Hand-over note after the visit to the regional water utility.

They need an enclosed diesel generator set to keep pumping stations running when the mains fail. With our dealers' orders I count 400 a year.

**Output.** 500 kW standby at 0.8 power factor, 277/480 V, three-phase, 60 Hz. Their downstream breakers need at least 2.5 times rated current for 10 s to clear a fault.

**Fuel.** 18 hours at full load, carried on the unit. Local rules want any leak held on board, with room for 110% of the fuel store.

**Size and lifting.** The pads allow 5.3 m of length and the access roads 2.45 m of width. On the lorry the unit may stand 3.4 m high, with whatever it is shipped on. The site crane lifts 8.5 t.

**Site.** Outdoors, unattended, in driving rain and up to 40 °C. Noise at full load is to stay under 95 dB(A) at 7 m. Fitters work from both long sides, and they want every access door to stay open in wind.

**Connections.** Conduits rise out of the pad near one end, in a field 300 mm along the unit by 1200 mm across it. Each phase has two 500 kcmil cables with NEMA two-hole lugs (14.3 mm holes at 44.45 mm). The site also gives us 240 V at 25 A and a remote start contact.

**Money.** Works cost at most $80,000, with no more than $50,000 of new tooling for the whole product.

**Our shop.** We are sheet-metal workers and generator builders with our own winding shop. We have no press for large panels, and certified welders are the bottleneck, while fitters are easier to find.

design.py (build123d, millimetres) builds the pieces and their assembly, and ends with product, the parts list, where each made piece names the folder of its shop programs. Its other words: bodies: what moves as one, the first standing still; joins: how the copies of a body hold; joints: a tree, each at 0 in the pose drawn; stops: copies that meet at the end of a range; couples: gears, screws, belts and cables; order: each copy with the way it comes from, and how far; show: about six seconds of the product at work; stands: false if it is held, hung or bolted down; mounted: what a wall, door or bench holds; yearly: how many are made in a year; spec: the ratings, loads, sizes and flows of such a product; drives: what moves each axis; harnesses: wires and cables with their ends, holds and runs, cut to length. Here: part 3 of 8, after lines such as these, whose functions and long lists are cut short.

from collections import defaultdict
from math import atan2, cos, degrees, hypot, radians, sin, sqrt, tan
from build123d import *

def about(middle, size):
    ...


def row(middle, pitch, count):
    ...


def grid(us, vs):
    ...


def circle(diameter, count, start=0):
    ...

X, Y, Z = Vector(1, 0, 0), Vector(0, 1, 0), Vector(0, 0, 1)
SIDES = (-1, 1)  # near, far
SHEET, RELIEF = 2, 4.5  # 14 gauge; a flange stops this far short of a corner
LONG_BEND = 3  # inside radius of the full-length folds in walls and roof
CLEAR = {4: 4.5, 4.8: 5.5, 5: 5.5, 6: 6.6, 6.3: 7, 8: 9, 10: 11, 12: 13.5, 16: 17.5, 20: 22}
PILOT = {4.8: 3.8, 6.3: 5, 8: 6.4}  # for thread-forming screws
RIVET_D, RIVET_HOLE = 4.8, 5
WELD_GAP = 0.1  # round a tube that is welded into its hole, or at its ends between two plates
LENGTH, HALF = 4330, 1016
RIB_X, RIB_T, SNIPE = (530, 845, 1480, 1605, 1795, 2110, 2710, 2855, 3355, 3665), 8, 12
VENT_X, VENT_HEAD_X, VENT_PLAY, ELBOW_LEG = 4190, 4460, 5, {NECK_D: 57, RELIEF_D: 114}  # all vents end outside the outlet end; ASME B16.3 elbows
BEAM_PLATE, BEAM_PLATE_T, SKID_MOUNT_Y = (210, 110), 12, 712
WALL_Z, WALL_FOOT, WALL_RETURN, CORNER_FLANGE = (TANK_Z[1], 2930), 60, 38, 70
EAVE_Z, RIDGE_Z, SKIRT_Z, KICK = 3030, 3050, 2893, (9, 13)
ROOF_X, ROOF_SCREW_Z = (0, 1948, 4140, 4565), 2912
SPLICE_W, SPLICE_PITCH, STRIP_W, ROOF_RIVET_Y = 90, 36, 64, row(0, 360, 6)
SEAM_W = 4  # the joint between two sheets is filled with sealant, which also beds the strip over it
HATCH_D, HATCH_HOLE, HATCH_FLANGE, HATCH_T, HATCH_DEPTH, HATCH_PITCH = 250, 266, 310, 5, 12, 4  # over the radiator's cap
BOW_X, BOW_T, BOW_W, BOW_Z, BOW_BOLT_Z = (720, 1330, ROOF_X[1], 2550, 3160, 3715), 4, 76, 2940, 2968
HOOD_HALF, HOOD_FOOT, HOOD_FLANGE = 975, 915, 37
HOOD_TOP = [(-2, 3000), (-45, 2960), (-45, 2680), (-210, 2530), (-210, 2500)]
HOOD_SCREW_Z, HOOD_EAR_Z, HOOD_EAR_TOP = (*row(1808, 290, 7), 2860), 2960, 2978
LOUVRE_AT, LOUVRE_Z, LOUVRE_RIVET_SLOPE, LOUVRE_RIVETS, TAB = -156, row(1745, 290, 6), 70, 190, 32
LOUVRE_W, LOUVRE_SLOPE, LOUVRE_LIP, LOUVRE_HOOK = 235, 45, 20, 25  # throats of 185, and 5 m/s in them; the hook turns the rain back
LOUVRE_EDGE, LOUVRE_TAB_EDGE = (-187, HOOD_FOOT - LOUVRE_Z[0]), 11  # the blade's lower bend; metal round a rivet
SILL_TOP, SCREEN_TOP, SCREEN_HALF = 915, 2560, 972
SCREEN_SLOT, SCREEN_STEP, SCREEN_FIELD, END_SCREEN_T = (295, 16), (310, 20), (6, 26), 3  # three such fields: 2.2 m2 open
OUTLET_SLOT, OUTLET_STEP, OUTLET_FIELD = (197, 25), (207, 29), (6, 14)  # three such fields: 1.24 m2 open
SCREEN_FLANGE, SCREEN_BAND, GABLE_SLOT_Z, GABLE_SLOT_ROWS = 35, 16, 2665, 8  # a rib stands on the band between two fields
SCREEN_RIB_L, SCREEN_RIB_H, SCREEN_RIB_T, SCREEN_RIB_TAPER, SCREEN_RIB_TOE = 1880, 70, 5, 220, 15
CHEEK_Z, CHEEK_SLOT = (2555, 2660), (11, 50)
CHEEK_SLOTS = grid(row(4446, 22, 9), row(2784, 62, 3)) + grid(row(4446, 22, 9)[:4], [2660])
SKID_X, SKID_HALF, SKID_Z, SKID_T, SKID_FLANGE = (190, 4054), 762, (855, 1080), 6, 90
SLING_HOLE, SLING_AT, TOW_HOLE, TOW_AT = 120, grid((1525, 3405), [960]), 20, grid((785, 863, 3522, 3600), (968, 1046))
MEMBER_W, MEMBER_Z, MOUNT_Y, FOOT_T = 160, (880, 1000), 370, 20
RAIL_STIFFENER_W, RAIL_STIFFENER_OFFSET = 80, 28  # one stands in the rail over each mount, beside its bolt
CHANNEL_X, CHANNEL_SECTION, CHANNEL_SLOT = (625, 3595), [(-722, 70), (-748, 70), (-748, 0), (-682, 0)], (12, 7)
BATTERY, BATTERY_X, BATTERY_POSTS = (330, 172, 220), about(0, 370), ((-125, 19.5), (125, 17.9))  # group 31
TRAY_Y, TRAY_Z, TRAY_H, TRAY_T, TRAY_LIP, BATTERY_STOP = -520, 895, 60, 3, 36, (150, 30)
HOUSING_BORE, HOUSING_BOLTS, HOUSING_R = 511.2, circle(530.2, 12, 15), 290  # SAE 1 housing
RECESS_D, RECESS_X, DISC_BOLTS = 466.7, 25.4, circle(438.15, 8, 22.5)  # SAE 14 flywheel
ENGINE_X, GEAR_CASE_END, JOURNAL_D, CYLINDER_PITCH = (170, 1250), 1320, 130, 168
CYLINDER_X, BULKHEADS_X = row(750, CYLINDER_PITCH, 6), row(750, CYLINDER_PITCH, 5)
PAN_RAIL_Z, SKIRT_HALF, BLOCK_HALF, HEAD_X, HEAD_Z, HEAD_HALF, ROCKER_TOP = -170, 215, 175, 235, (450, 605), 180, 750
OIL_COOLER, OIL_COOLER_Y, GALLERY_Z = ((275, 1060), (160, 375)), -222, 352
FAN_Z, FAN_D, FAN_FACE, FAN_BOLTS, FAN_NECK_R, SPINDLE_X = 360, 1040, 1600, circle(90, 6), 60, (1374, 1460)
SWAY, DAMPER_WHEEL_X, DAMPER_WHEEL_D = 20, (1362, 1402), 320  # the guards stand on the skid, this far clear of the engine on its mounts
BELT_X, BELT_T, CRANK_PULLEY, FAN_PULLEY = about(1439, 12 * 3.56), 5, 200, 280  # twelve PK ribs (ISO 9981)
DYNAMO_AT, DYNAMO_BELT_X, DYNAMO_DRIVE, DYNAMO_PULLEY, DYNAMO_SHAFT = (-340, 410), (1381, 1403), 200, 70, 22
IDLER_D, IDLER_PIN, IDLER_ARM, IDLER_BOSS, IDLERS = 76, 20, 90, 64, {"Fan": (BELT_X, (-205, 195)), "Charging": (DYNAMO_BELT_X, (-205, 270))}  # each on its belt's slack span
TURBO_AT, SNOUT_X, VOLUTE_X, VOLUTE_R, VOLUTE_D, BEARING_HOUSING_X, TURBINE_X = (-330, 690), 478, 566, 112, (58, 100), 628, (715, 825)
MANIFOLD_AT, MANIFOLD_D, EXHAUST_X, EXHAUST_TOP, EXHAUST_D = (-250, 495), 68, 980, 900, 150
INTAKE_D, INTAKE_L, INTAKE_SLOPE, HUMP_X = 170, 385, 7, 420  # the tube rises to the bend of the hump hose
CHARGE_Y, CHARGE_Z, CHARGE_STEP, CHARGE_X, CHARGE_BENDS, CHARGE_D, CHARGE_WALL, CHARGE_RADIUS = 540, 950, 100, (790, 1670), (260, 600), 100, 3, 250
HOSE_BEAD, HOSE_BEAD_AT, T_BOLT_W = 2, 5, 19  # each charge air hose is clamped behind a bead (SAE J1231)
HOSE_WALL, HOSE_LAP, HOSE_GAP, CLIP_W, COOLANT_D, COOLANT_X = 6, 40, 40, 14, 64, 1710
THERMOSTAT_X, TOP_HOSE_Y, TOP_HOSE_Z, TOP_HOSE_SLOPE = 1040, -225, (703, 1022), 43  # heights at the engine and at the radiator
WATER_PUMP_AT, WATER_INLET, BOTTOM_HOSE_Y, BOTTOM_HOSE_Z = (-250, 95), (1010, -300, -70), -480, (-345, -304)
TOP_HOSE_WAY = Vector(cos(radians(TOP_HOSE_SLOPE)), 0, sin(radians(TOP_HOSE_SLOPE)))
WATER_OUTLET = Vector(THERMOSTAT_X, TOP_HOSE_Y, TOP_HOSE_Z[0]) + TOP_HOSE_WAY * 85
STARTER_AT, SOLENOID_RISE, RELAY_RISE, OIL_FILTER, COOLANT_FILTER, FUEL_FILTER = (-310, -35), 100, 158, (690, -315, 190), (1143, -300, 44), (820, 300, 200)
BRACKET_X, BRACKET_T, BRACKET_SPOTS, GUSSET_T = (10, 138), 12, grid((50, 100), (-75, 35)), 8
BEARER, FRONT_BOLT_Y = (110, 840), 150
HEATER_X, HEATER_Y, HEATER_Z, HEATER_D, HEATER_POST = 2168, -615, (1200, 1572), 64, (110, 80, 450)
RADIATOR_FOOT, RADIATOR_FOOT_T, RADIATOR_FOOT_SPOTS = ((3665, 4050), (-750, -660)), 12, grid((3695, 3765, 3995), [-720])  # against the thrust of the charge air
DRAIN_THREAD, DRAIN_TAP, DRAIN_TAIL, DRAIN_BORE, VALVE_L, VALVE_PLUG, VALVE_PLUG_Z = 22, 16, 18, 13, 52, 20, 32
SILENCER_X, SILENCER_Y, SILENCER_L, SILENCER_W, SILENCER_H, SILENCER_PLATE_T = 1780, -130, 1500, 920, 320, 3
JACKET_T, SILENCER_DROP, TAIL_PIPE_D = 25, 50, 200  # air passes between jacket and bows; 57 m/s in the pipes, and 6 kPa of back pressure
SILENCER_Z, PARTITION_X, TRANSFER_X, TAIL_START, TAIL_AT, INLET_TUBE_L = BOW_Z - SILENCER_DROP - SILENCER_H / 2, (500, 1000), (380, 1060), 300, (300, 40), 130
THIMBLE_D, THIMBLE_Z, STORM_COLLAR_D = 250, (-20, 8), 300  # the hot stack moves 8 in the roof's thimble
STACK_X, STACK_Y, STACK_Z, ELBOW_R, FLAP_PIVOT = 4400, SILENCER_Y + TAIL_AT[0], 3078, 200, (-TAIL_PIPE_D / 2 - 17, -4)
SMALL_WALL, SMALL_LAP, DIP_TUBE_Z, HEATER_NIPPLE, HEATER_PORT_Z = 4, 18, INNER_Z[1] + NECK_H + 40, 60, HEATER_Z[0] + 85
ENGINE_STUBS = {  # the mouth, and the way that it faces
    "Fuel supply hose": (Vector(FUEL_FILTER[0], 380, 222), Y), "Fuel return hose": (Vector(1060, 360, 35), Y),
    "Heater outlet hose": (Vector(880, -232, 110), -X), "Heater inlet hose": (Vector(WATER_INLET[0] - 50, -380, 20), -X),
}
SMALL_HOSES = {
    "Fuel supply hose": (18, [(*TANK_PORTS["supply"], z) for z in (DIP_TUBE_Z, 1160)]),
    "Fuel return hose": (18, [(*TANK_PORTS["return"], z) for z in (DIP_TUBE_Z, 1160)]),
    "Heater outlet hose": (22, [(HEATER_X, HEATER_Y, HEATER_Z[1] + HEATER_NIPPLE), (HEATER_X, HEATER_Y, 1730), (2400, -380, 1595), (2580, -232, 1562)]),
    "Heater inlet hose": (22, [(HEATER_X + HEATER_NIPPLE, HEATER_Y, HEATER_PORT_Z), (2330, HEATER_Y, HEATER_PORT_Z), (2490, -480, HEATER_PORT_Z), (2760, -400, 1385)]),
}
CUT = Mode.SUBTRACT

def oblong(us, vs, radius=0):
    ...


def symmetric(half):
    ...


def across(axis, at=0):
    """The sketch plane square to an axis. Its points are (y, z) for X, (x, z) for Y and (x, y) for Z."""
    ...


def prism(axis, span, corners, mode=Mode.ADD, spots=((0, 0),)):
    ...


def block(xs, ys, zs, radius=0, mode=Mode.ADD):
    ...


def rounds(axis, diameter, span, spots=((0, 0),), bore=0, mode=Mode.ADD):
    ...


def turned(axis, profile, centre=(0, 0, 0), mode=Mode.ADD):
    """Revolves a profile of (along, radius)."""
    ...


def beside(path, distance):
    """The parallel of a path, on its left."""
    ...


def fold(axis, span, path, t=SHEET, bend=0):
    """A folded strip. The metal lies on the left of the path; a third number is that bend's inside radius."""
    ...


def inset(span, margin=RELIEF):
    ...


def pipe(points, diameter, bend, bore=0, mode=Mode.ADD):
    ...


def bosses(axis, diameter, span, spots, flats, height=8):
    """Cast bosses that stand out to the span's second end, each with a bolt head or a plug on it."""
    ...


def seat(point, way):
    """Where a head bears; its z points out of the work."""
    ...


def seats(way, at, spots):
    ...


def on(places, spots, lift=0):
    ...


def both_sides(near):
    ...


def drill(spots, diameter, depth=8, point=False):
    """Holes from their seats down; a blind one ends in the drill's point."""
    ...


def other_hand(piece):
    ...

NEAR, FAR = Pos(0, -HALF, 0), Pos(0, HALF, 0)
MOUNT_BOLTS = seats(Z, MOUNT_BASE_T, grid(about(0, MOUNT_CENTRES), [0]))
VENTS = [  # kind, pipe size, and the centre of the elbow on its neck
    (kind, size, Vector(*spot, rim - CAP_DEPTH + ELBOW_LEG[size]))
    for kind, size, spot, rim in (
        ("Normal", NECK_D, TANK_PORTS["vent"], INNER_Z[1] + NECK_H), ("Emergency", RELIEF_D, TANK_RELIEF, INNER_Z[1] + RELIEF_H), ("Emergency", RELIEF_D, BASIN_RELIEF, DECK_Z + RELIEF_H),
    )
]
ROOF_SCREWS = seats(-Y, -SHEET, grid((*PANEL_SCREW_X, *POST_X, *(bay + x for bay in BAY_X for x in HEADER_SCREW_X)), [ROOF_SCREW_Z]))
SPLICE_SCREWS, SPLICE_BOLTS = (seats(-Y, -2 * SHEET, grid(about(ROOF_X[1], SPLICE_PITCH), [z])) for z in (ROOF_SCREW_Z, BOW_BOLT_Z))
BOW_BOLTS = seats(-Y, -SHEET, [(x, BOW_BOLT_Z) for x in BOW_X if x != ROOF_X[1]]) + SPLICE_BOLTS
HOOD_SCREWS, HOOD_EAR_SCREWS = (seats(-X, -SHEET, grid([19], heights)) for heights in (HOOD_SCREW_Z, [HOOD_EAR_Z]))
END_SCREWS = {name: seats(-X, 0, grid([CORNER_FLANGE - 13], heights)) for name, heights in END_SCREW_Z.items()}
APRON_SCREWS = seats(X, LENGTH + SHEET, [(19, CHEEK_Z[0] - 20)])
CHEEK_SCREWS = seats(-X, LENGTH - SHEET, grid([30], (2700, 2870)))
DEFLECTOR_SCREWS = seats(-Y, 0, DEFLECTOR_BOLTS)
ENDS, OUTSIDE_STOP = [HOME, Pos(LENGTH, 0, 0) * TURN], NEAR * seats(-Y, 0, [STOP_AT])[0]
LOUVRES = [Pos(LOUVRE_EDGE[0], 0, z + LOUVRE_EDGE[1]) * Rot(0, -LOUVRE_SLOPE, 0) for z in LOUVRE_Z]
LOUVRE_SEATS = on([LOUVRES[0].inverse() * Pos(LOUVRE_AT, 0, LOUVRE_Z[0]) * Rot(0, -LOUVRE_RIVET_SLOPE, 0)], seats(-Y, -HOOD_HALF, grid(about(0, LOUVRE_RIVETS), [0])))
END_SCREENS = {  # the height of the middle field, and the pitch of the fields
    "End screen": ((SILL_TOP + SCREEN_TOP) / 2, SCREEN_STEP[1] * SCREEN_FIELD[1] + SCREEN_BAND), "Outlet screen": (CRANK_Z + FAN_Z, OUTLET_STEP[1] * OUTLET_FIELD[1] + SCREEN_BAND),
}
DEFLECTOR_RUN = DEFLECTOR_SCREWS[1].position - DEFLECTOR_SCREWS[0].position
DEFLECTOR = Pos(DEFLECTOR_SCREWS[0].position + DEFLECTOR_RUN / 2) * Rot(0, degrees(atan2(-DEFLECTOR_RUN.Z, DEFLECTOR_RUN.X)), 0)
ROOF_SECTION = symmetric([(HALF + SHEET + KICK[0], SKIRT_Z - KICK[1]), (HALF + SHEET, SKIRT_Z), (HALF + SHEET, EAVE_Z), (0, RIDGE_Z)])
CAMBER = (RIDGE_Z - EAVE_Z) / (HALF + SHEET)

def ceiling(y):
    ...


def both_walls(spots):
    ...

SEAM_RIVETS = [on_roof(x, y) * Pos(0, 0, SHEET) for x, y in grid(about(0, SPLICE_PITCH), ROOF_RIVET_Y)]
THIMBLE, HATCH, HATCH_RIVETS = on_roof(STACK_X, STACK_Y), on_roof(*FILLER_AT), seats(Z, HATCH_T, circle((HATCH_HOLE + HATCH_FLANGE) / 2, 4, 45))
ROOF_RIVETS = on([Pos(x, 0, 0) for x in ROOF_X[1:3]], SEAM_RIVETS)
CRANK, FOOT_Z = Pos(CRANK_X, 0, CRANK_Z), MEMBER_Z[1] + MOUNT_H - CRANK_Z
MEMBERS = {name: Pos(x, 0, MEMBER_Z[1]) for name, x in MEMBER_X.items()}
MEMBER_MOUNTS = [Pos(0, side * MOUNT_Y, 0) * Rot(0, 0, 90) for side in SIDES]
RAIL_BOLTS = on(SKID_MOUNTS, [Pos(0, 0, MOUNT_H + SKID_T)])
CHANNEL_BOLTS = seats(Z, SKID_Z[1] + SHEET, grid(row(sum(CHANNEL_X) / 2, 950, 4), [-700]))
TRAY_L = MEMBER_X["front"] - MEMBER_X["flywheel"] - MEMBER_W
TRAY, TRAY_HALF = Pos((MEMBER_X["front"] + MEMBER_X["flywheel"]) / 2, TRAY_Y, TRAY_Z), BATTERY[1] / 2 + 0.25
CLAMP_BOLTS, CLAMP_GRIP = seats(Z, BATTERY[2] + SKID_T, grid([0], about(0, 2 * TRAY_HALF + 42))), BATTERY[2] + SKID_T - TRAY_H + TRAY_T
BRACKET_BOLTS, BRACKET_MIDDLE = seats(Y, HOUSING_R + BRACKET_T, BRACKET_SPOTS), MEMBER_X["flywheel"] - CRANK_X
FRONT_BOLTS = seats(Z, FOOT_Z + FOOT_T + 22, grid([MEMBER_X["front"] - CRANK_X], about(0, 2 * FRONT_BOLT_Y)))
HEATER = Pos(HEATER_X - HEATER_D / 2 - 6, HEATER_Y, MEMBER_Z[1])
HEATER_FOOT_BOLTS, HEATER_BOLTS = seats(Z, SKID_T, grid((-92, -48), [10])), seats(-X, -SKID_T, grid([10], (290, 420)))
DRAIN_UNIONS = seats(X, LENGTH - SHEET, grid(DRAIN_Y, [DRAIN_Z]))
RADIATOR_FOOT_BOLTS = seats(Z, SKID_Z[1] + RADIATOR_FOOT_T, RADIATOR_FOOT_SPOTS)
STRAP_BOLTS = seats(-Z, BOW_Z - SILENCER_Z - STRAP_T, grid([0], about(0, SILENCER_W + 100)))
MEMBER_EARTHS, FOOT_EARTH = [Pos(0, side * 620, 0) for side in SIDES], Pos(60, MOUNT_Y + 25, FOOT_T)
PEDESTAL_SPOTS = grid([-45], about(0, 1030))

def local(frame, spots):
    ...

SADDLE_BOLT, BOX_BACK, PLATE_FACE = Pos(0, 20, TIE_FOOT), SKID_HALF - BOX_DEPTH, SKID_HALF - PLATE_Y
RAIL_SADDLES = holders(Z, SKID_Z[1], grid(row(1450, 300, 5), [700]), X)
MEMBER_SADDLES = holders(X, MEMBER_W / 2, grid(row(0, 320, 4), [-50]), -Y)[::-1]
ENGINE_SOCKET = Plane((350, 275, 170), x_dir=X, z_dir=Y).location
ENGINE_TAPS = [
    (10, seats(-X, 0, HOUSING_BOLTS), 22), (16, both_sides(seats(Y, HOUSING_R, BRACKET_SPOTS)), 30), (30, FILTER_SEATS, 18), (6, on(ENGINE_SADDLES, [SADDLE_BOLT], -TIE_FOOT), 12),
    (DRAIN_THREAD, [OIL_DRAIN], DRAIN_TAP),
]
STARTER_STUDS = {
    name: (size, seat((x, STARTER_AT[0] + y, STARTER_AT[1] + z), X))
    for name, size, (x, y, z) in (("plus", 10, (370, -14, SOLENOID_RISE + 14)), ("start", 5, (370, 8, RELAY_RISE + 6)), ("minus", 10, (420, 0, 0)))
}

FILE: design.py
# Roof


def roof_sheet(span):
    with BuildPart() as roof:
        fold(X, span, ROOF_SECTION, bend=LONG_BEND)
        drill(both_walls(ROOF_SCREWS + SPLICE_SCREWS + BOW_BOLTS), CLEAR[8])
        drill(ROOF_RIVETS, RIVET_HOLE)
        drill([THIMBLE * Pos(0, 0, 1)], THIMBLE_D + 2 * WELD_GAP)
        drill([HATCH * Pos(0, 0, 1)], HATCH_HOLE)
        drill(on([HATCH], HATCH_RIVETS), RIVET_HOLE)
    return roof.part


def make_inlet_roof():
    return roof_sheet((ROOF_X[0], ROOF_X[1] - SEAM_W / 2))


def make_outlet_roof():
    return roof_sheet(inset(ROOF_X[1:3], SEAM_W / 2))


def make_roof_cap():
    return roof_sheet((ROOF_X[2] + SEAM_W / 2, ROOF_X[3]))


def make_seam_sealant():
    with BuildPart() as bead:
        fold(X, about(0, SEAM_W), ROOF_SECTION, bend=LONG_BEND)
    return bead.part


def make_roof_thimble():
    with BuildPart() as thimble:
        rounds(Z, THIMBLE_D, THIMBLE_Z, bore=THIMBLE_D - 2 * SHEET)
    return thimble.part


def make_hatch_ring():
    with BuildPart() as ring:
        rounds(Z, HATCH_FLANGE, (0, HATCH_T))
        rounds(Z, HATCH_HOLE - 2, (-HATCH_DEPTH, 0))
        Hole(HATCH_D / 2)
        drill(HATCH_RIVETS, RIVET_HOLE)
    return ring.part


def make_hatch_lid():
    top = HATCH_T + 3
    with BuildPart() as lid:
        rounds(Z, HATCH_D, (-HATCH_DEPTH, HATCH_T))
        rounds(Z, HATCH_HOLE, (HATCH_T, top))
        prism(Z, (3 - HATCH_DEPTH, top), oblong(about(0, 110), about(0, 40), 15), CUT, grid([0], about(0, 56)))  # grip
    return lid.part


def make_roof_splice():
    eave, ridge = beside(ROOF_SECTION, -SHEET)[2:4]
    with BuildPart() as splice:
        fold(X, about(0, SPLICE_W), symmetric([(eave[0], SKIRT_Z + 4), eave, (0, ridge[1])]))
        drill(on([Pos(-ROOF_X[1], 0, 0)], both_walls(SPLICE_SCREWS + SPLICE_BOLTS)), CLEAR[8])
        drill(SEAM_RIVETS, RIVET_HOLE)
    return splice.part


def make_roof_seam_strip():
    with BuildPart() as strip:
        fold(X, about(0, STRIP_W), symmetric([(RELIEF - HALF, RIDGE_Z - CAMBER * (HALF - RELIEF)), (0, RIDGE_Z)]))
        drill(SEAM_RIVETS, RIVET_HOLE)
    return strip.part


def make_roof_bow():
    (back, front), end = about(0, BOW_W), HALF - 2 * BOW_T - 2
    with BuildPart() as bow:
        prism(X, (back, back + BOW_T), symmetric([(end, BOW_Z + 10), (end, ceiling(end)), (0, ceiling(0))]))
        fold(Y, (-end, end), [(back, BOW_Z + 20), (back, BOW_Z), (front, BOW_Z)], BOW_T)
        fold(Z, (BOW_Z + 10, BOW_Z + 70), [(front, HALF), (back, HALF), (back, -HALF), (front, -HALF)], BOW_T)
        drill(both_sides(seats(-Y, -HALF, grid(row(0, SPLICE_PITCH / 2, 3), [BOW_BOLT_Z]))), 8)
        drill(on([Pos(0, SILENCER_Y, SILENCER_Z)], STRAP_BOLTS), CLEAR[10])
    return bow.part


# Ends


def vent_holes():
    for _, size, centre in VENTS:
        drill(local(ENDS[1], seats(X, LENGTH, [(centre.Y, centre.Z)])), round(size) + 2 * VENT_PLAY)


def make_inlet_sill(unions=()):
    with BuildPart() as sill:
        fold(Y, (-SCREEN_HALF, SCREEN_HALF), [(30, SILL_TOP), (SHEET, SILL_TOP), (SHEET, WALL_Z[0] + SHEET), (30, WALL_Z[0] + SHEET)])
        drill(both_walls(END_SCREWS["sill"]), PILOT[6.3])
        if unions:
            drill(unions, DRAIN_THREAD + 1)
            vent_holes()
    return sill.part


def make_outlet_sill():
    return make_inlet_sill(local(ENDS[1], DRAIN_UNIONS))


def air_slots(slot, step, field, middles):
    heights = [z for middle in middles for z in row(middle, step[1], field[1])]
    prism(X, (0, 3 * SHEET), oblong(about(0, slot[0]), about(0, slot[1])), CUT, grid(row(0, step[0], field[0]), heights))


def screen_sheet(name, slot, step, field):
    edge = SHEET + SCREEN_FLANGE
    fold(Y, (-SCREEN_HALF, SCREEN_HALF), [(edge, SCREEN_TOP), (SHEET, SCREEN_TOP), (SHEET, SILL_TOP), (edge, SILL_TOP)], END_SCREEN_T)
    drill(both_walls(END_SCREWS["screen"]), 6)
    air_slots(slot, step, field, row(*END_SCREENS[name], 3))


def make_end_screen():
    with BuildPart() as screen:
        screen_sheet("End screen", SCREEN_SLOT, SCREEN_STEP, SCREEN_FIELD)
    return screen.part


def make_outlet_screen():
    """Open only in front of the duct, so that hot air cannot come back to the fan."""
    with BuildPart() as screen:
        screen_sheet("Outlet screen", OUTLET_SLOT, OUTLET_STEP, OUTLET_FIELD)
        vent_holes()
    return screen.part


def make_screen_rib():
    end = SCREEN_RIB_L / 2
    with BuildPart() as rib:
        prism(Z, about(0, SCREEN_RIB_T), symmetric([(end, 0), (end, SCREEN_RIB_TOE), (end - SCREEN_RIB_TAPER, SCREEN_RIB_H)]))
    return rib.part


def make_inlet_gable():
    ear, shoulder = HALF - LONG_BEND, WALL_Z[1] + 1
    with BuildPart() as gable:
        prism(X, (SHEET, 2 * SHEET), symmetric([(SCREEN_HALF, SCREEN_TOP + 10), (SCREEN_HALF, shoulder), (ear, shoulder), (ear, ceiling(ear)), (0, ceiling(0))]))
        fold(Y, (-SCREEN_HALF, SCREEN_HALF), [(SHEET, SCREEN_TOP + 20), (SHEET, SCREEN_TOP), (30, SCREEN_TOP)])
        drill(both_walls(END_SCREWS["gable"]), PILOT[6.3])
        drill(both_walls(HOOD_EAR_SCREWS), PILOT[8])
        air_slots(SCREEN_SLOT, SCREEN_STEP, (SCREEN_FIELD[0], GABLE_SLOT_ROWS), [GABLE_SLOT_Z])
    return gable.part


def make_near_hood_side():
    face, (_, top), (front, _) = HALF - HOOD_HALF, HOOD_TOP[0], HOOD_TOP[-1]
    with BuildPart() as side:
        prism(Y, (face, face + SHEET), [(-6, HOOD_FOOT), (-6, top - 3), *HOOD_TOP[1:-1], (front, HOOD_FOOT, 20)])
        fold(Z, (HOOD_FOOT, HOOD_EAR_TOP), [(0, face - HOOD_FLANGE), (0, face + SHEET), (-20, face + SHEET)])
        drill(HOOD_SCREWS + HOOD_EAR_SCREWS, CLEAR[8])
        drill(on([FAR], on(LOUVRES, LOUVRE_SEATS)), RIVET_HOLE)
    return side.part


def make_far_hood_side():
    return other_hand(make_near_hood_side())


def make_hood_cover():
    with BuildPart() as cover:
        fold(Y, about(0, 2 * (HOOD_HALF - SHEET)), HOOD_TOP)
    return cover.part


def blade(width, half, edge):
    """A slanting sheet with a tab at each end, whose holes lie at z = 0. edge lists the folded edge's legs by length and angle."""
    top = TAB / 2 + SHEET
    path = [Vector(0, top), Vector(width / 2 + RELIEF, top)]
    for length, angle in edge:
        path.append(path[-1] + X.rotate(Axis.Z, angle) * length)
    fold(X, about(0, width), symmetric([(half, top - TAB), (half, top)]))
    fold(Y, inset((-half, half)), [(corner.X, corner.Y) for corner in path[::-1]])


def make_inlet_louvre():
    """Its x runs up the blade. The tab at each end stands up from the blade, and takes both rivets."""
    half, edge, root, (low, high) = HOOD_HALF - SHEET, LOUVRE_TAB_EDGE, 3 * SHEET, (spot.position for spot in LOUVRE_SEATS)
    lip, hook, (start, end) = X.rotate(Axis.Z, -LOUVRE_SLOPE) * -LOUVRE_LIP, X.rotate(Axis.Z, 90 - LOUVRE_SLOPE) * LOUVRE_HOOK, inset((0, LOUVRE_W))
    tab = [(start, root), (end, root), (high.X + edge, high.Z + 1.5 * edge, 8), (low.X - edge, low.Z + edge / 2, 4), (low.X - edge, low.Z)]
    with BuildPart() as louvre:
        fold(Y, inset((-half, half)), [(lip.X, lip.Y), (0, 0), (LOUVRE_W, 0), (LOUVRE_W + hook.X, hook.Y)])
        fold(X, (start, end), symmetric([(-half, root), (-half, 0)]))
        for side in SIDES:
            prism(Y, about(side * (half - SHEET / 2), SHEET), tab)
        drill(both_sides(LOUVRE_SEATS), RIVET_HOLE)
    return louvre.part

def make_rain_deflector():
    with BuildPart() as deflector:
        blade(round(DEFLECTOR_RUN.length) + 30, HALF - SHEET, [(18, -90)])
        block((-200, 110), about(STACK_Y, TAIL_PIPE_D + 40), (0, TAB), 20, CUT)
        drill(on([DEFLECTOR.inverse()], both_walls(DEFLECTOR_SCREWS)), PILOT[8])
    return deflector.part


def make_near_outlet_cheek():
    with BuildPart() as cheek:
        prism(Y, (0, SHEET), [(LENGTH + 5, CHEEK_Z[0]), (ROOF_X[-1], CHEEK_Z[1]), (ROOF_X[-1], WALL_Z[1]), (LENGTH + 5, WALL_Z[1])])
        fold(Z, (CHEEK_Z[0] + 12, WALL_Z[1]), [(LENGTH, 50), (LENGTH, 0), (LENGTH + 20, 0)])
        drill(ROOF_SCREWS + CHEEK_SCREWS, PILOT[8])
        prism(Y, (0, SHEET), oblong(about(0, CHEEK_SLOT[0]), about(0, CHEEK_SLOT[1]), 3), CUT, CHEEK_SLOTS)
    return cheek.part


def make_far_outlet_cheek():
    return other_hand(make_near_outlet_cheek())


def make_outlet_apron():
    end, side = ROOF_X[-1], HALF - SHEET
    with BuildPart() as apron:
        fold(Y, (-side, side), [(LENGTH + SHEET, CHEEK_Z[0] - 36), (LENGTH + SHEET, CHEEK_Z[0]), (end, CHEEK_Z[1]), (end, WALL_Z[1])])
        prism(X, (end - SHEET, end), symmetric([(side, WALL_Z[1]), (side, ceiling(side), LONG_BEND), (0, ceiling(0))]))
        drill(both_walls(APRON_SCREWS), CLEAR[8])
    return apron.part


# Skid


def make_near_skid_rail(taps=CHANNEL_BOLTS):
    web, (low, high) = -SKID_HALF, SKID_Z
    with BuildPart() as rail:
        fold(X, SKID_X, [(web + SKID_FLANGE, high), (web, high), (web, low), (web + SKID_FLANGE, low)], SKID_T)
        drill(seats(-Y, web, SLING_AT), SLING_HOLE)
        drill(seats(-Y, web, TOW_AT), TOW_HOLE)
        drill(RAIL_BOLTS, CLEAR[16])
        drill(RADIATOR_FOOT_BOLTS, CLEAR[12], RADIATOR_FOOT_T + SKID_T)
        drill(taps, 6, 12)
    return rail.part


def make_far_skid_rail():
    return other_hand(make_near_skid_rail(both_sides(on(RAIL_SADDLES, [SADDLE_BOLT]))))


def make_skid_member():
    half, depth = MEMBER_W / 2, MEMBER_Z[1] - MEMBER_Z[0]
    with BuildPart() as member:
        fold(Y, about(0, 2 * (SKID_HALF - SKID_T)), symmetric([(half, -depth), (half, 0)]), SKID_T)
        drill(on(MEMBER_MOUNTS, MOUNT_BOLTS) + seats(Z, 0, PEDESTAL_SPOTS), CLEAR[12], 12)
        drill(seats(Z, 0, grid([0], about(0, 2 * SKID_MOUNT_Y))), 40)  # a socket reaches the mount's bolt here
        drill(on([MEMBERS["flywheel"].inverse() * HEATER], HEATER_FOOT_BOLTS), 8, 12)
        drill(MEMBER_EARTHS, 8)
        drill(on(MEMBER_SADDLES, [SADDLE_BOLT]), 6, 12)
    return member.part


def rail_stiffener(top, snipe):
    """Keeps a rail's lower flange square to its web, where the mount bears on it."""
    web, low = SKID_T - SKID_HALF, SKID_Z[0] + SKID_T
    back = [(web + snipe, top), (web, top - snipe)] if snipe else [(web, top)]
    with BuildPart() as stiffener:
        prism(X, about(0, SKID_T), [(web + RAIL_STIFFENER_W, low), (web + RAIL_STIFFENER_W, top), *back, (web, low + SNIPE), (web + SNIPE, low)])
    return stiffener.part


def make_member_stiffener():
    """Stands under a cross member."""
    return rail_stiffener(MEMBER_Z[1] - SKID_T, 0)


def make_rail_stiffener():
    """Stands between the rail's flanges."""
    return rail_stiffener(SKID_Z[1] - SKID_T, SNIPE)


def make_harness_channel():
    with BuildPart() as channel:
        fold(X, CHANNEL_X, CHANNEL_SECTION, bend=5)
        with BuildSketch():
            with Locations(*((bolt.position.X, bolt.position.Y) for bolt in CHANNEL_BOLTS)):
                SlotOverall(*CHANNEL_SLOT)
        extrude(amount=SHEET, mode=CUT)
        drill(seats(-Y, CHANNEL_SECTION[1][0], grid((640, 670, 1455, 3570), [42])), 12)
    return channel.part


def make_battery_tray():
    with BuildPart() as tray:
        fold(X, about(0, TRAY_L), symmetric([(TRAY_HALF + TRAY_LIP, TRAY_H), (TRAY_HALF, TRAY_H), (TRAY_HALF, 0)]), TRAY_T)
        drill(on([Pos(x, 0, 0) for x in BATTERY_X], CLAMP_BOLTS), CLEAR[8], CLAMP_GRIP)
    return tray.part


def make_battery_stop():
    with BuildPart() as stop:
        block(about(0, TRAY_T), about(0, BATTERY_STOP[0]), (0, BATTERY_STOP[1]))
    return stop.part


def make_battery_clamp():
    with BuildPart() as clamp:
        block(about(0, 40), about(0, 2 * (TRAY_HALF + TRAY_LIP)), (BATTERY[2], BATTERY[2] + SKID_T), 8)
        drill(CLAMP_BOLTS, CLEAR[8])
    return clamp.part


def make_battery():
    length, width, height = BATTERY
    with BuildPart() as battery:
        block(about(0, length), about(0, width), (0, height))
        fillet(battery.edges(), 5)
        for x, diameter in BATTERY_POSTS:  # taper 1 in 9
            turned(Z, [(0, 0), (0, diameter / 2), (17, diameter / 2 - 17 / 18), (17, 0)], (x, 0, height))
        prism(Z, (height, height + 5), oblong(about(0, 50), about(0, 110), 8), spots=grid(about(0, 120), [0]))
    return battery.part


def make_engine_bracket():
    with BuildPart() as bracket:
        fold(X, about(BRACKET_MIDDLE, BRACKET_X[1] - BRACKET_X[0]), [(HOUSING_R, 70), (HOUSING_R, FOOT_Z), (MOUNT_Y + 50, FOOT_Z)], BRACKET_T)
        drill(BRACKET_BOLTS + [Pos(BRACKET_MIDDLE, MOUNT_Y, FOOT_Z + BRACKET_T)], CLEAR[16], BRACKET_T)
    return bracket.part


def gusset(thickness, foot, height, snipe):
    with BuildPart() as plate:
        prism(X, about(0, thickness), [(snipe, 0), (foot, 0), (foot, 12), (12, height), (0, height), (0, snipe)])
    return plate.part


def make_engine_bracket_gusset():
    return gusset(GUSSET_T, 110, 260, 24)


def make_front_engine_bearer():
    with BuildPart() as bearer:
        block(about(0, BEARER[0]), about(0, BEARER[1]), (0, FOOT_T), 15)
        rounds(Z, CLEAR[16], (0, FOOT_T), grid([0], about(0, 2 * MOUNT_Y)), mode=CUT)
        rounds(Z, 16, (0, FOOT_T), grid([0], about(0, 2 * FRONT_BOLT_Y)), mode=CUT)
    return bearer.part


def make_heater_bracket():
    foot, width, height = HEATER_POST
    with BuildPart() as bracket:
        fold(Y, about(0, width), [(-foot, 0), (0, 0), (0, height)], SKID_T)
        drill(HEATER_FOOT_BOLTS + HEATER_BOLTS, CLEAR[8])
    return bracket.part


def make_heater_gusset():
    return gusset(SKID_T, 90, 400, 12)


def make_coolant_heater():
    x, r, (low, high), port = HEATER_D / 2 + 6, HEATER_D / 2, (z - MEMBER_Z[1] for z in HEATER_Z), HEATER_PORT_Z - MEMBER_Z[1]
    terminal_cap = [(low, 0), (low, 10), (low + 8, 10), (low + 8, 27, 6), (low + 42, 27), (low + 42, r + 3), (low + 52, r + 3), (low + 52, r)]
    top_cap = [(high - 22, r), (high - 22, r + 2), (high, r + 2, 8), (high, 14), (high + 38, 14), (high + 38, 11), (high + HEATER_NIPPLE, 11), (high + HEATER_NIPPLE, 0)]
    with BuildPart() as heater:
        turned(Z, terminal_cap + top_cap, (x, 0, 0))
        prism(Z, (high + 6, high + 20), circle(40, 6), spots=[(x, 0)])
        turned(X, [(0, 0), (0, 17), (r + 8, 17), (r + 8, 11), (HEATER_NIPPLE, 11), (HEATER_NIPPLE, 0)], (x, 0, port))
        prism(Y, (-r - 14, 0), oblong(about(x + 6, 36), about(low + 108, 56), 6))  # thermostat
        prism(X, (0, x), oblong((-20, 22), (-14, 14)), spots=[(0, bolt.position.Z) for bolt in HEATER_BOLTS])
        for bolt in HEATER_BOLTS:  # bands
            rounds(Z, HEATER_D + 3, about(bolt.position.Z, 14), [(x, 0)])
        drill(HEATER_BOLTS, 8, 20)
        drill([Pos(x, 0, high + HEATER_NIPPLE)], 16, high + HEATER_NIPPLE - port + 20)
        drill([seat((x + HEATER_NIPPLE, 0, port), X)], 15, HEATER_NIPPLE)
    return heater.part


# Engine


def stub_beads(x, spots):
    rounds(X, CHARGE_D + 2 * HOSE_BEAD, about(x, HOSE_BEAD), spots, CHARGE_D - 2)


def flywheel_housing():
    rear = ENGINE_X[0]
    turned(X, [(0, 0), (0, HOUSING_R - 3), (30, HOUSING_R - 3), (34, HOUSING_R - 12), (150, HOUSING_R - 14, 20), (rear, 230), (rear, 0)])
    block(BRACKET_X, about(0, 2 * HOUSING_R), (-110, 190))
    prism(X, (BRACKET_X[0], 75), symmetric([(235, 180), (235, 278, 10)]))
    drill(both_sides(seats(Y, HOUSING_R, grid((42, 106), [150]))), 14, 24)  # spare holes of the mounting pads
    prism(X, (BRACKET_X[1] + 4, rear), oblong((STARTER_AT[0] - 78, -200), about(STARTER_AT[1], 170), 60))


def cylinder_block():
    (rear, front), deck, rail = ENGINE_X, HEAD_Z[0], PAN_RAIL_Z + 25
    flank = [(SKIRT_HALF, rail), (SKIRT_HALF, 40, 80), (BLOCK_HALF, 160, 80), (BLOCK_HALF, deck - 50), (196, deck - 42), (196, deck, 6)]
    prism(X, ENGINE_X, symmetric([(235, PAN_RAIL_Z), (235, rail), *flank]))
    prism(Y, about(0, 500), [(rear, 300), (HEAD_X - 10, deck), (rear, deck)], CUT)
    for x in (HEAD_X, *BULKHEADS_X):  # a rib stands over each main bearing
        prism(X, about(x, 20), symmetric([(231, rail), (227, 30, 60), (188, 160, 60), (188, deck - 40)]))
    rounds(X, 40, (rear + 15, front), grid(about(0, 2 * SKIRT_HALF - 4), [-32]))  # oil galleries
    prism(Y, (-226, -190), oblong((485, 545), (5, 85), 14))
    bosses(Y, 30, (-190, -206), grid((340, 452, 790, 960, 1125), [deck - 24]), 16)
    rounds(Y, 56, (0, BLOCK_HALF + 7), grid(CYLINDER_X[2:], [290]))  # core plugs


def cylinder_head():
    front, (deck, top) = ENGINE_X[1], HEAD_Z
    prism(X, (HEAD_X, front), symmetric([(HEAD_HALF, deck), (HEAD_HALF, top - 14), (187, top - 14), (187, top + 10)]))
    with BuildPart() as cover:
        prism(X, (HEAD_X + 12, front - 2), symmetric([(168, top), (152, ROCKER_TOP)]))
        fillet(cover.edges().group_by(Axis.Z)[-1], 45)
    add(cover.part)
    prism(Z, (ROCKER_TOP - 2, ROCKER_TOP + 7), oblong(about(0, 14), about(0, 200), 6), spots=grid(BULKHEADS_X, [0]))
    prism(Z, (top + 10, top + 17), circle(14, 6), spots=grid(CYLINDER_X, about(0, 356)))
    prism(Y, (-204, -HEAD_HALF), oblong((HEAD_X + 6, 292), (deck + 6, 552), 18))  # the cover of the rear water port
    bosses(Y, 28, (-204, -208), grid([266], (478, 530)), 18)
    bosses(Y, 26, (-HEAD_HALF, -190), grid(BULKHEADS_X[:4], [562]), 14)
    for x in (HEAD_X - 4, front):  # lifting plates
        prism(X, (x, x + 16), oblong((15, 105), (top - 60, 835), 40))
        rounds(X, 45, (x, x + 16), [(60, 790)], mode=CUT)
    turned(Z, [(0, 0), (0, 26), (20, 26), (20, 33), (36, 33, 5), (36, 0)], (CYLINDER_X[4], 0, ROCKER_TOP))  # oil filler


def oil_pan():
    with BuildPart() as pan:
        prism(Y, (-195, 195), [(200, PAN_RAIL_Z), (210, -480, 45), (820, -480, 45), (920, -345, 45), (1205, -345, 45), (1232, PAN_RAIL_Z)])
        fillet([edge for side in pan.faces().filter_by(Axis.Y) for edge in side.edges() if edge.center().Z < PAN_RAIL_Z - 1], 20)
    add(pan.part)
    block((185, 1244), about(0, 460), (PAN_RAIL_Z - 12, PAN_RAIL_Z), 20)
    prism(Z, (PAN_RAIL_Z - 20, PAN_RAIL_Z - 12), circle(18, 6), spots=grid(row(715, 86, 12), about(0, 430)))
    bosses(Y, 50, (-190, -201), [(650, -370)], 27, 12)  # the port for an oil heater


def gear_case():
    front, sole = ENGINE_X[1], FOOT_Z + FOOT_T
    prism(X, (front, GEAR_CASE_END), symmetric([(200, PAN_RAIL_Z - 10, 30), (260, -60, 60), (260, 330, 60), (185, 480, 60), (185, 720, 70)]))
    prism(X, (front + 28, front + 44), symmetric([(208, PAN_RAIL_Z - 20, 30), (270, -62, 60), (270, 320, 60), (195, 483, 60), (195, 730, 80)]))  # the cover's flange
    prism(X, (front, GEAR_CASE_END), symmetric([(190, sole), (190, sole + 22), (110, sole + 22, 10), (70, PAN_RAIL_Z)]))


def oil_cooler():
    ((rear, front), (low, high)), face, (x, y, z) = OIL_COOLER, OIL_COOLER_Y, OIL_FILTER
    with BuildPart() as housing:
        prism(Y, (face, -BLOCK_HALF + 5), [(rear, 215, 30), (400, low, 30), (front, low, 25), (front, high, 25), (350, high, 30), (rear, 315, 30)])
        fillet(housing.faces().sort_by(Axis.Y)[0].edges(), 10)
    add(housing.part)
    pipe([(rear + 26, face + 3, 225), (rear + 26, face + 3, 303), (358, face + 3, GALLERY_Z - 3), (front - 30, face + 3, GALLERY_Z - 3)], 28, 30)
    prism(Y, (face - 14, face), oblong((390, 505), (280, 322), 10))
    prism(Y, (face - 7, face), oblong(about(0, 12), (low + 20, 328), 5), spots=grid((615, 860), [0]))
    bosses(Y, 38, (face, face - 8), [(518, 195)], 24)
    bosses(Y, 22, (face, face - 4), [(345, 235), (420, 188), (560, 300), (585, 188), (925, 188), (925, 305), (1020, 188)], 13)
    turned(Z, [(0, 0), (0, 60), (14, 60), (20, 50), (62, 48, 14), (70, 0)], (x, y, z))  # filter head
    prism(X, about(x, 76), [(y, z + 8), (face, z + 8), (face, z + 125), (y + 30, z + 105, 30), (y - 20, z + 50)])
    bosses(Y, 32, (y, y - 54), [(x - 16, z + 42)], 19)


def water_pump():
    (y, z), (inlet_x, inlet_y, _), (filter_x, filter_y, filter_z) = WATER_PUMP_AT, WATER_INLET, COOLANT_FILTER
    turned(X, [(1085, 0), (1085, 44), (1205, 44), (1215, 58), (1255, 60), (1262, 92, 14), (1308, 92, 14), (1316, 60), (1316, 0)], (0, y, z))
    rounds(X, 196, about(1287, 10), [WATER_PUMP_AT])
    prism(X, (1072, 1086), oblong(about(y, 100), about(z, 100), 22))
    turned(X, [(inlet_x - 45, 0), (inlet_x - 45, 41, 20), (1080, 41), (1080, 0)], (0, y, z))
    pipe([(inlet_x, y, z), (inlet_x, inlet_y, z - 35), WATER_INLET], COOLANT_D, 50)
    pipe([(1040, -232, 308), (1135, -255, 305), (1215, -275, 190), (1280, -275, 165)], 48, 60)  # by-pass
    turned(Z, [(0, 0), (0, 49), (10, 49), (16, 30), (74, 28, 10), (74, 0)], COOLANT_FILTER)  # filter head, with its shut-off cock
    bosses(Y, 30, (filter_y, filter_y - 40), [(filter_x, filter_z + 45)], 17)
    prism(Y, (filter_y - 54, filter_y - 48), oblong(about(filter_x, 12), (filter_z + 34, filter_z + 84), 5))
    drill([seat(WATER_INLET, -Z)], COOLANT_D - 10, 50)


def thermostat_housing():
    x, y = 1152, -235
    with BuildPart() as housing:
        prism(Y, (-282, -160), [(x - 36, 582, 14), (x + 36, 582, 14), (x + 62, 660, 20), (x + 58, 688, 14), (x - 58, 688, 14), (x - 62, 660, 20)])
        fillet(housing.faces().sort_by(Axis.Y)[0].edges(), 8)
    add(housing.part)
    turned(Z, [(538, 0), (538, 24, 8), (584, 38), (686, 38), (712, 22, 8), (712, 0)], (x, y, 0))
    prism(Y, (-264, -160), oblong((THERMOSTAT_X - 40, x), (595, 662), 20))
    pipe([(THERMOSTAT_X, TOP_HOSE_Y, 640), (THERMOSTAT_X, TOP_HOSE_Y, TOP_HOSE_Z[0]), WATER_OUTLET], COOLANT_D, 50)
    drill([seat(WATER_OUTLET, TOP_HOSE_WAY)], COOLANT_D - 10, 50)


def engine_fittings():
    block(about(FUEL_FILTER[0], 110), (150, FUEL_FILTER[1] + 51), (FUEL_FILTER[2], FUEL_FILTER[2] + 45), 30)
    prism(X, (240, 1180), oblong((170, 260), (475, 600), 30))  # intake manifold
    pipe([(570, 240, 538), (570, CHARGE_Y, 538), (570, CHARGE_Y, CHARGE_Z), (CHARGE_X[0] - HOSE_GAP, CHARGE_Y, CHARGE_Z)], CHARGE_D, 100)
    stub_beads(CHARGE_X[0] - HOSE_GAP - HOSE_BEAD_AT, [(CHARGE_Y, CHARGE_Z)])
    block((1295, GEAR_CASE_END), (DYNAMO_AT[0] + 69, -180), about(DYNAMO_AT[1], 110))  # the charging alternator's pad
    prism(Y, (170, 275), oblong((300, 600), (120, 360), 15))  # control module
    prism(Y, (200, 330), oblong((960, 1200), (-40, 110), 25))  # fuel pump
    turned(X, [(GEAR_CASE_END, 0), (GEAR_CASE_END, 70), (SPINDLE_X[0], 60), (SPINDLE_X[0], 25), (SPINDLE_X[1], 25), (SPINDLE_X[1], 0)], (0, 0, FAN_Z))
    for (rear, front), (y, z) in IDLERS.values():  # the engine's own sprung tensioners, drawn fast in their working position
        rounds(X, IDLER_BOSS, (GEAR_CASE_END, rear - 7), [(y, z - IDLER_ARM)])
        prism(X, (rear - 19, rear - 7), oblong(about(y, 36), (z - IDLER_ARM, z + 18), 16))
        turned(X, [(rear - 7, 0), (rear - 7, 15), (rear - 4.1, 15), (rear - 4.1, IDLER_PIN / 2), (front + 4.1, IDLER_PIN / 2), (front + 4.1, 15), (front + 9, 15), (front + 9, 0)], (0, y, z))
    for name, (mouth, way) in ENGINE_STUBS.items():
        bore, (x, y, z) = SMALL_HOSES[name][0], mouth
        if way == Y:
            rounds(Y, bore, (150, y), [(x, z)], bore - 5)
        else:  # an elbow, in the block or in the pump's inlet
            rounds(Y, bore + 8, (y - 16, y + 70), [(x + 50, z)])
            rounds(X, bore, (x, x + 50), [(y, z)], bore - 5)
    drill(seats(X, CHARGE_X[0] - HOSE_GAP, [(CHARGE_Y, CHARGE_Z)]), CHARGE_D - 10, 70)


def turbo_oil_drain():
    (y, z), x = TURBO_AT, BEARING_HOUSING_X + 26
    pipe([(x, y, z - 60), (x, y, 535), (790, y + 20, 280), (790, y + 20, 30), (790, -SKIRT_HALF - 40, 10), (790, -SKIRT_HALF, 10)], 24, 30)
    block(about(x, 34), about(y, 64), (z - 70, z - 60), 12)
    prism(Y, (-SKIRT_HALF - 16, -SKIRT_HALF), circle(36, 6), spots=[(790, 10)])


def turbo_oil_feed():
    (y, z), x, port = TURBO_AT, BEARING_HOUSING_X + 14, HEAD_Z[0] - 24
    pipe([(x, y, z + 60), (x, y, z + 190), (x - 6, y - 165, z + 170), (x - 24, y - 160, z - 130), (x - 14, y, port), (x - 14, -196, port)], 11, 60)
    prism(Z, (z + 60, z + 80), circle(22, 6), spots=[(x, y)])
    prism(Y, (-216, -196), circle(22, 6), spots=[(x - 14, port)])


def make_engine():
    with BuildPart() as engine:
        for feature in (flywheel_housing, cylinder_block, cylinder_head, oil_pan, gear_case, oil_cooler, water_pump, thermostat_housing, engine_fittings, turbo_oil_feed, turbo_oil_drain):
            with BuildPart():
                feature()
        rounds(X, HOUSING_BORE, (0, 140), mode=CUT)
        rounds(X, JOURNAL_D + 0.1, (0, GEAR_CASE_END + 10), mode=CUT)
        for size, spots, depth in ENGINE_TAPS:
            drill(spots, size, depth)
        drill(FRONT_BOLTS, CLEAR[16], 22)
        socket(ENGINE_SOCKET, "Deutsch 6")
    return engine.part


def make_crankshaft():
    journal, pulley = JOURNAL_D / 2, CRANK_PULLEY / 2
    flywheel = [(60, 0), (60, 110), (RECESS_X, 120), (RECESS_X, RECESS_D / 2), (18, RECESS_D / 2), (18, 245), (100, 245), (100, 252), (125, 252), (125, 90), (139.9, 90), (139.9, journal)]
    (rear, front), damper = DAMPER_WHEEL_X, DAMPER_WHEEL_D / 2
    nose = [(rear, journal), (rear, damper), (front, damper), (front, pulley), (BELT_X[1] + 5, pulley), (BELT_X[1] + 5, 0)]
    with BuildPart() as crankshaft:
        turned(X, flywheel + nose)
        drill(seats(-X, RECESS_X, DISC_BOLTS), 12, 30)
    return crankshaft.part


def make_fan_hub():
    small, large, (mouth, floor), (rear, front) = DYNAMO_DRIVE / 2, FAN_PULLEY / 2, (x + 0.1 for x in SPINDLE_X), inset(BELT_X, -5)
    with BuildPart() as hub:
        turned(X, [(floor, 0), (floor, 25.05), (mouth, 25.05), (mouth, small), (rear, small), (rear, large), (front, large), (front + 4, FAN_NECK_R), (FAN_FACE, FAN_NECK_R), (FAN_FACE, 0)])
        drill(seats(X, FAN_FACE, FAN_BOLTS), 10, 25)
    return hub.part


def make_turbo_compressor():
    (y, z), (small, large), outlet = TURBO_AT, VOLUTE_D, CHARGE_X[0] - HOSE_GAP
    throat, elbow = Vector(VOLUTE_X, y - VOLUTE_R + 2, z - 20), Vector(VOLUTE_X, -CHARGE_Y, CHARGE_Z)
    rise, swell = (elbow - throat).normalized(), (large - small) / 4
    back_plate = [(598, 128), (606, 128), (606, 144), (620, 144), (620, 70), (BEARING_HOUSING_X, 64), (BEARING_HOUSING_X, 0)]
    with BuildPart() as scroll:
        turned(X, [(SNOUT_X, 0), (SNOUT_X, INTAKE_D / 2), (SNOUT_X + HOSE_LAP + 2, INTAKE_D / 2), (SNOUT_X + HOSE_LAP + 2, 96), (545, 100), *back_plate], (0, y, z))
        with Locations(seat((VOLUTE_X, y - swell, z - swell / 2), X)):  # the volute swells toward its outlet
            Torus(VOLUTE_R, (small + large) / 4 + 4)
        with Locations(throat):
            Sphere(CHARGE_D / 2 + 1)
        pipe([throat, elbow, (outlet, -CHARGE_Y, CHARGE_Z)], CHARGE_D, 75)
        for reach, diameter, width in ((186, 112, 34), (196, 126, 14)):  # the outlet's flange and V-band
            add(Solid.make_cylinder(diameter / 2, width, Plane(throat + rise * reach, z_dir=rise)))
        stub_beads(outlet - HOSE_BEAD_AT, [(-CHARGE_Y, CHARGE_Z)])
        drill(seats(-X, SNOUT_X, [TURBO_AT]), INTAKE_D - 14, 50)
        drill(seats(X, outlet, [(-CHARGE_Y, CHARGE_Z)]), CHARGE_D - 10, 70)
    return scroll.part


def make_exhaust_manifold():
    """With the turbine and its bearing housing."""
    (y, z), (log_y, log_z), (rear, front), ends = TURBO_AT, MANIFOLD_AT, TURBINE_X, (CYLINDER_X[0] + 15, CYLINDER_X[-1] - 75)
    ports, middle = grid((*ends, *CYLINDER_X[1:-1]), [log_z]), (rear + front) / 2
    bearing = [(BEARING_HOUSING_X, 0), (BEARING_HOUSING_X, 56), (680, 52), (692, 104), (708, 104), (708, 90)]
    turbine = [(rear, 90), (rear, 132, 38), (front, 132, 38), (front, 84), (front + 8, 84), (front + 8, 94), (front + 24, 94), (front + 24, 0)]
    with BuildPart() as manifold:
        pipe([(ends[0], -HEAD_HALF, log_z), *((x, log_y, log_z) for x in ends), (ends[1], -HEAD_HALF, log_z)], MANIFOLD_D, 45)
        rounds(Y, MANIFOLD_D - 10, (log_y, -HEAD_HALF), ports[2:])
        prism(Y, (-HEAD_HALF - 14, -HEAD_HALF), oblong(about(0, 88), about(0, 78), 14), spots=ports)
        prism(Y, (-HEAD_HALF - 24, -HEAD_HALF - 14), circle(15, 6), spots=[(x + 34 * side, log_z + 29 * side) for x, _ in ports for side in SIDES])
        for x in (BULKHEADS_X[0] + 20, BULKHEADS_X[3]):  # slip joints
            rounds(X, MANIFOLD_D + 14, about(x, 36), [MANIFOLD_AT])
        prism(X, about(middle, 84), [(log_y + 24, log_z + 8), (log_y - 22, log_z - 14), (y - 42, z - 140), (y - 42, z - 80), (y + 70, z - 80)])
        block(about(middle, 136), (y - 58, y + 106), (z - 148, z - 124), 14)  # the turbine's foot
        prism(Z, (z - 124, z - 110), circle(18, 6), spots=grid(about(middle, 112), (y - 46, y + 92)))
        turned(X, bearing + turbine, (0, y, z))
        block((BEARING_HOUSING_X, 674), about(y, 66), about(z, 120), 10)  # the pads for the oil lines
        pipe([(front, y, z), (EXHAUST_X, y, z), (EXHAUST_X, y, EXHAUST_TOP)], EXHAUST_D, 110)
        drill([Pos(EXHAUST_X, y, EXHAUST_TOP)], EXHAUST_D - 14, 65)
    return manifold.part


def make_starter_motor():
    (y, z), face = STARTER_AT, ENGINE_X[0]
    nose = [(face, 0), (face, 74), (face + 12, 74), (face + 12, 50), (222, 54), (228, 62), (282, 62), (282, 65), (292, 65)]
    yoke = [(292, 58), (378, 58), (378, 62), (408, 62, 8), (412, 30), (420, 26), (420, 0)]
    solenoid = [(212, 0), (212, 26), (232, 30), (232, 39), (242, 39), (242, 35), (328, 35), (328, 39), (340, 39), (340, 36), (370, 35), (370, 0)]
    with BuildPart() as starter:
        turned(X, nose + yoke, (0, y, z))
        prism(X, (face + 12, face + 22), circle(19, 6), spots=[(y + u, z + v) for u, v in circle(126, 3, 30)])
        prism(X, (196, 230), oblong(about(y, 50), (z, z + SOLENOID_RISE + 22), 20))  # the shift lever's housing
        bosses(X, 14, (284, 404), [(y + u, z + v) for u, v in circle(124, 4, 30)], 11, 6)  # through bolts
        turned(X, solenoid, (0, y, z + SOLENOID_RISE))
        block((255, 320), about(y, 40), (z + 50, z + RELAY_RISE - 12), 6)
        turned(X, [(305, 0), (305, 21, 5), (356, 21), (356, 23), (370, 23), (370, 0)], (0, y, z + RELAY_RISE))  # magnetic switch: its 3 A coil closes the solenoid's circuit from the plus stud
        pipe([(354, y - 25, z + SOLENOID_RISE - 12), (354, y - 58, z + SOLENOID_RISE - 24), (354, y - 40, z + 32)], 13, 14)  # the motor's lead
        for size, spot in STARTER_STUDS.values():
            stud(spot, size)
    return starter.part


def make_engine_loom():
    """From the injectors in the head to the speed pick-up in the flywheel housing."""
    top, foot = (HEAD_X, -140, 510), (108, -250, 190)
    with BuildPart() as loom:
        pipe([top, (top[0] - 50, *top[1:]), (*foot[:2], 300), foot], 46, 45)
        rounds(X, 60, (HEAD_X - 14, HEAD_X), [top[1:]])
        rounds(Z, 56, (foot[2], foot[2] + 24), [foot[:2]])
    return loom.part


def make_charging_alternator():
    y, z = DYNAMO_AT
    frames = [(1175, 0), (1175, 52, 10), (1195, 54), (1195, 68, 8), (1232, 70), (1232, 65), (1262, 65), (1262, 70), (1308, 68, 14), (1310, 30), (1318, 28), (1318, 0)]
    with BuildPart() as case:
        turned(X, frames, (0, y, z))
        for span in ((1203, 1225), (1270, 1294)):  # cooling slots
            rounds(X, 11, span, [(y + u, z + v) for u, v in circle(136, 16, 11)], mode=CUT)
        bosses(X, 14, (1268, 1226), [(y + u, z + v) for u, v in circle(138, 4, 45)], 10, 5)  # through bolts
        prism(X, (1163, 1176), oblong(about(y, 56), (z - 36, z + 4), 8))  # regulator
        bosses(X, 18, (1176, 1167), [(y - 14, z + 26)], 10)
        prism(X, (1228, ENGINE_X[1]), [(y - 30, z - 55), (y - 30, z - 160, 16), (y + 20, z - 160, 16), (y + 70, z - 110), (-BLOCK_HALF, z - 110), (-BLOCK_HALF, z - 55)])  # its bracket
        bosses(X, 34, (1262, 1185), [(y - 12, z - 142)], 19)
        fold(X, (1190, 1280), [(y - 20, z + 82), (y - 79, z + 82), (y - 79, z - 122), (y - 20, z - 122)], 3)  # its guard
        prism(Y, (y - 80, y - 75), oblong(about(0, 13), about(0, 13)), CUT, grid(row(1237, 16, 4), row(z - 20, 16, 11)))
        rounds(X, DYNAMO_SHAFT + 0.1, (1200, 1320), [DYNAMO_AT], mode=CUT)
    return case.part


def flanged_pulley(diameter, span, at):
    """The ribs of belts and pulleys are not drawn"""
    rounds(X, diameter + 2 * BELT_T, inset(span, -4), [at])
    rounds(X, diameter + 4 * BELT_T, inset(span, -1), [at], diameter, CUT)


def make_charging_pulley():
    with BuildPart() as pulley:
        rounds(X, DYNAMO_SHAFT, (1200.1, DYNAMO_BELT_X[0]), [DYNAMO_AT])
        flanged_pulley(DYNAMO_PULLEY, DYNAMO_BELT_X, DYNAMO_AT)
    return pulley.part


def idler(name):
    span, at = IDLERS[name]
    with BuildPart() as pulley:
        flanged_pulley(IDLER_D, span, at)
        rounds(X, IDLER_PIN + 0.1, inset(span, -4), [at], mode=CUT)
    return pulley.part


def make_fan_idler():
    return idler("Fan")


def make_charging_idler():
    return idler("Charging")


def spin_on_filter(diameter, length):
    r = diameter / 2
    with BuildPart() as can:
        turned(Z, [(-15, 0), (-15, 15), (0, 15), (0, r - 6), (3, r - 6), (3, r + 2, 2), (12, r + 2, 1), (12, r), (length, r, 12), (length, r - 22), (length - 3, r - 26), (length - 3, 0)])
        rounds(Z, 16, (length - 34, length), circle(diameter + 11, 14), mode=CUT)  # flutes for the wrench
    return can.part


def make_oil_filter():
    return spin_on_filter(118, 365)


def make_coolant_filter():
    return spin_on_filter(96, 142)


def make_fuel_filter():
    return spin_on_filter(108, 250)


def belt(span, *pulleys):
    """Round the pulleys, which are listed anticlockwise."""
    wheels, normals = [(Vector(*centre), diameter / 2) for centre, diameter in pulleys], []
    for (a, first), (b, second) in zip(wheels, wheels[1:] + wheels[:1]):
        along, lean = (b - a).normalized(), (first - second) / (b - a).length
        normals.append(along * lean - Z.cross(along) * sqrt(1 - lean**2))
    wraps = [(onto, Z.cross(onto - off).normalized(), off) for onto, off in zip(normals[-1:] + normals, normals)]
    with BuildPart() as loop:
        for extra, mode in ((BELT_T, Mode.ADD), (0, CUT)):
            with BuildSketch(across(X, span[0])):
                with BuildLine():
                    arcs = []
                    for (centre, radius), wrap in zip(wheels, wraps):
                        arcs.append(ThreePointArc(*(centre + way * (radius + extra) for way in wrap)))
                    for one, two in zip(arcs, arcs[1:] + arcs[:1]):
                        Line(one @ 1, two @ 0)
                make_face()
            extrude(amount=span[1] - span[0], dir=X, mode=mode)
    return loop.part


def make_fan_belt():
    return belt(BELT_X, ((0, 0), CRANK_PULLEY), ((0, FAN_Z), FAN_PULLEY), (IDLERS["Fan"][1], IDLER_D))
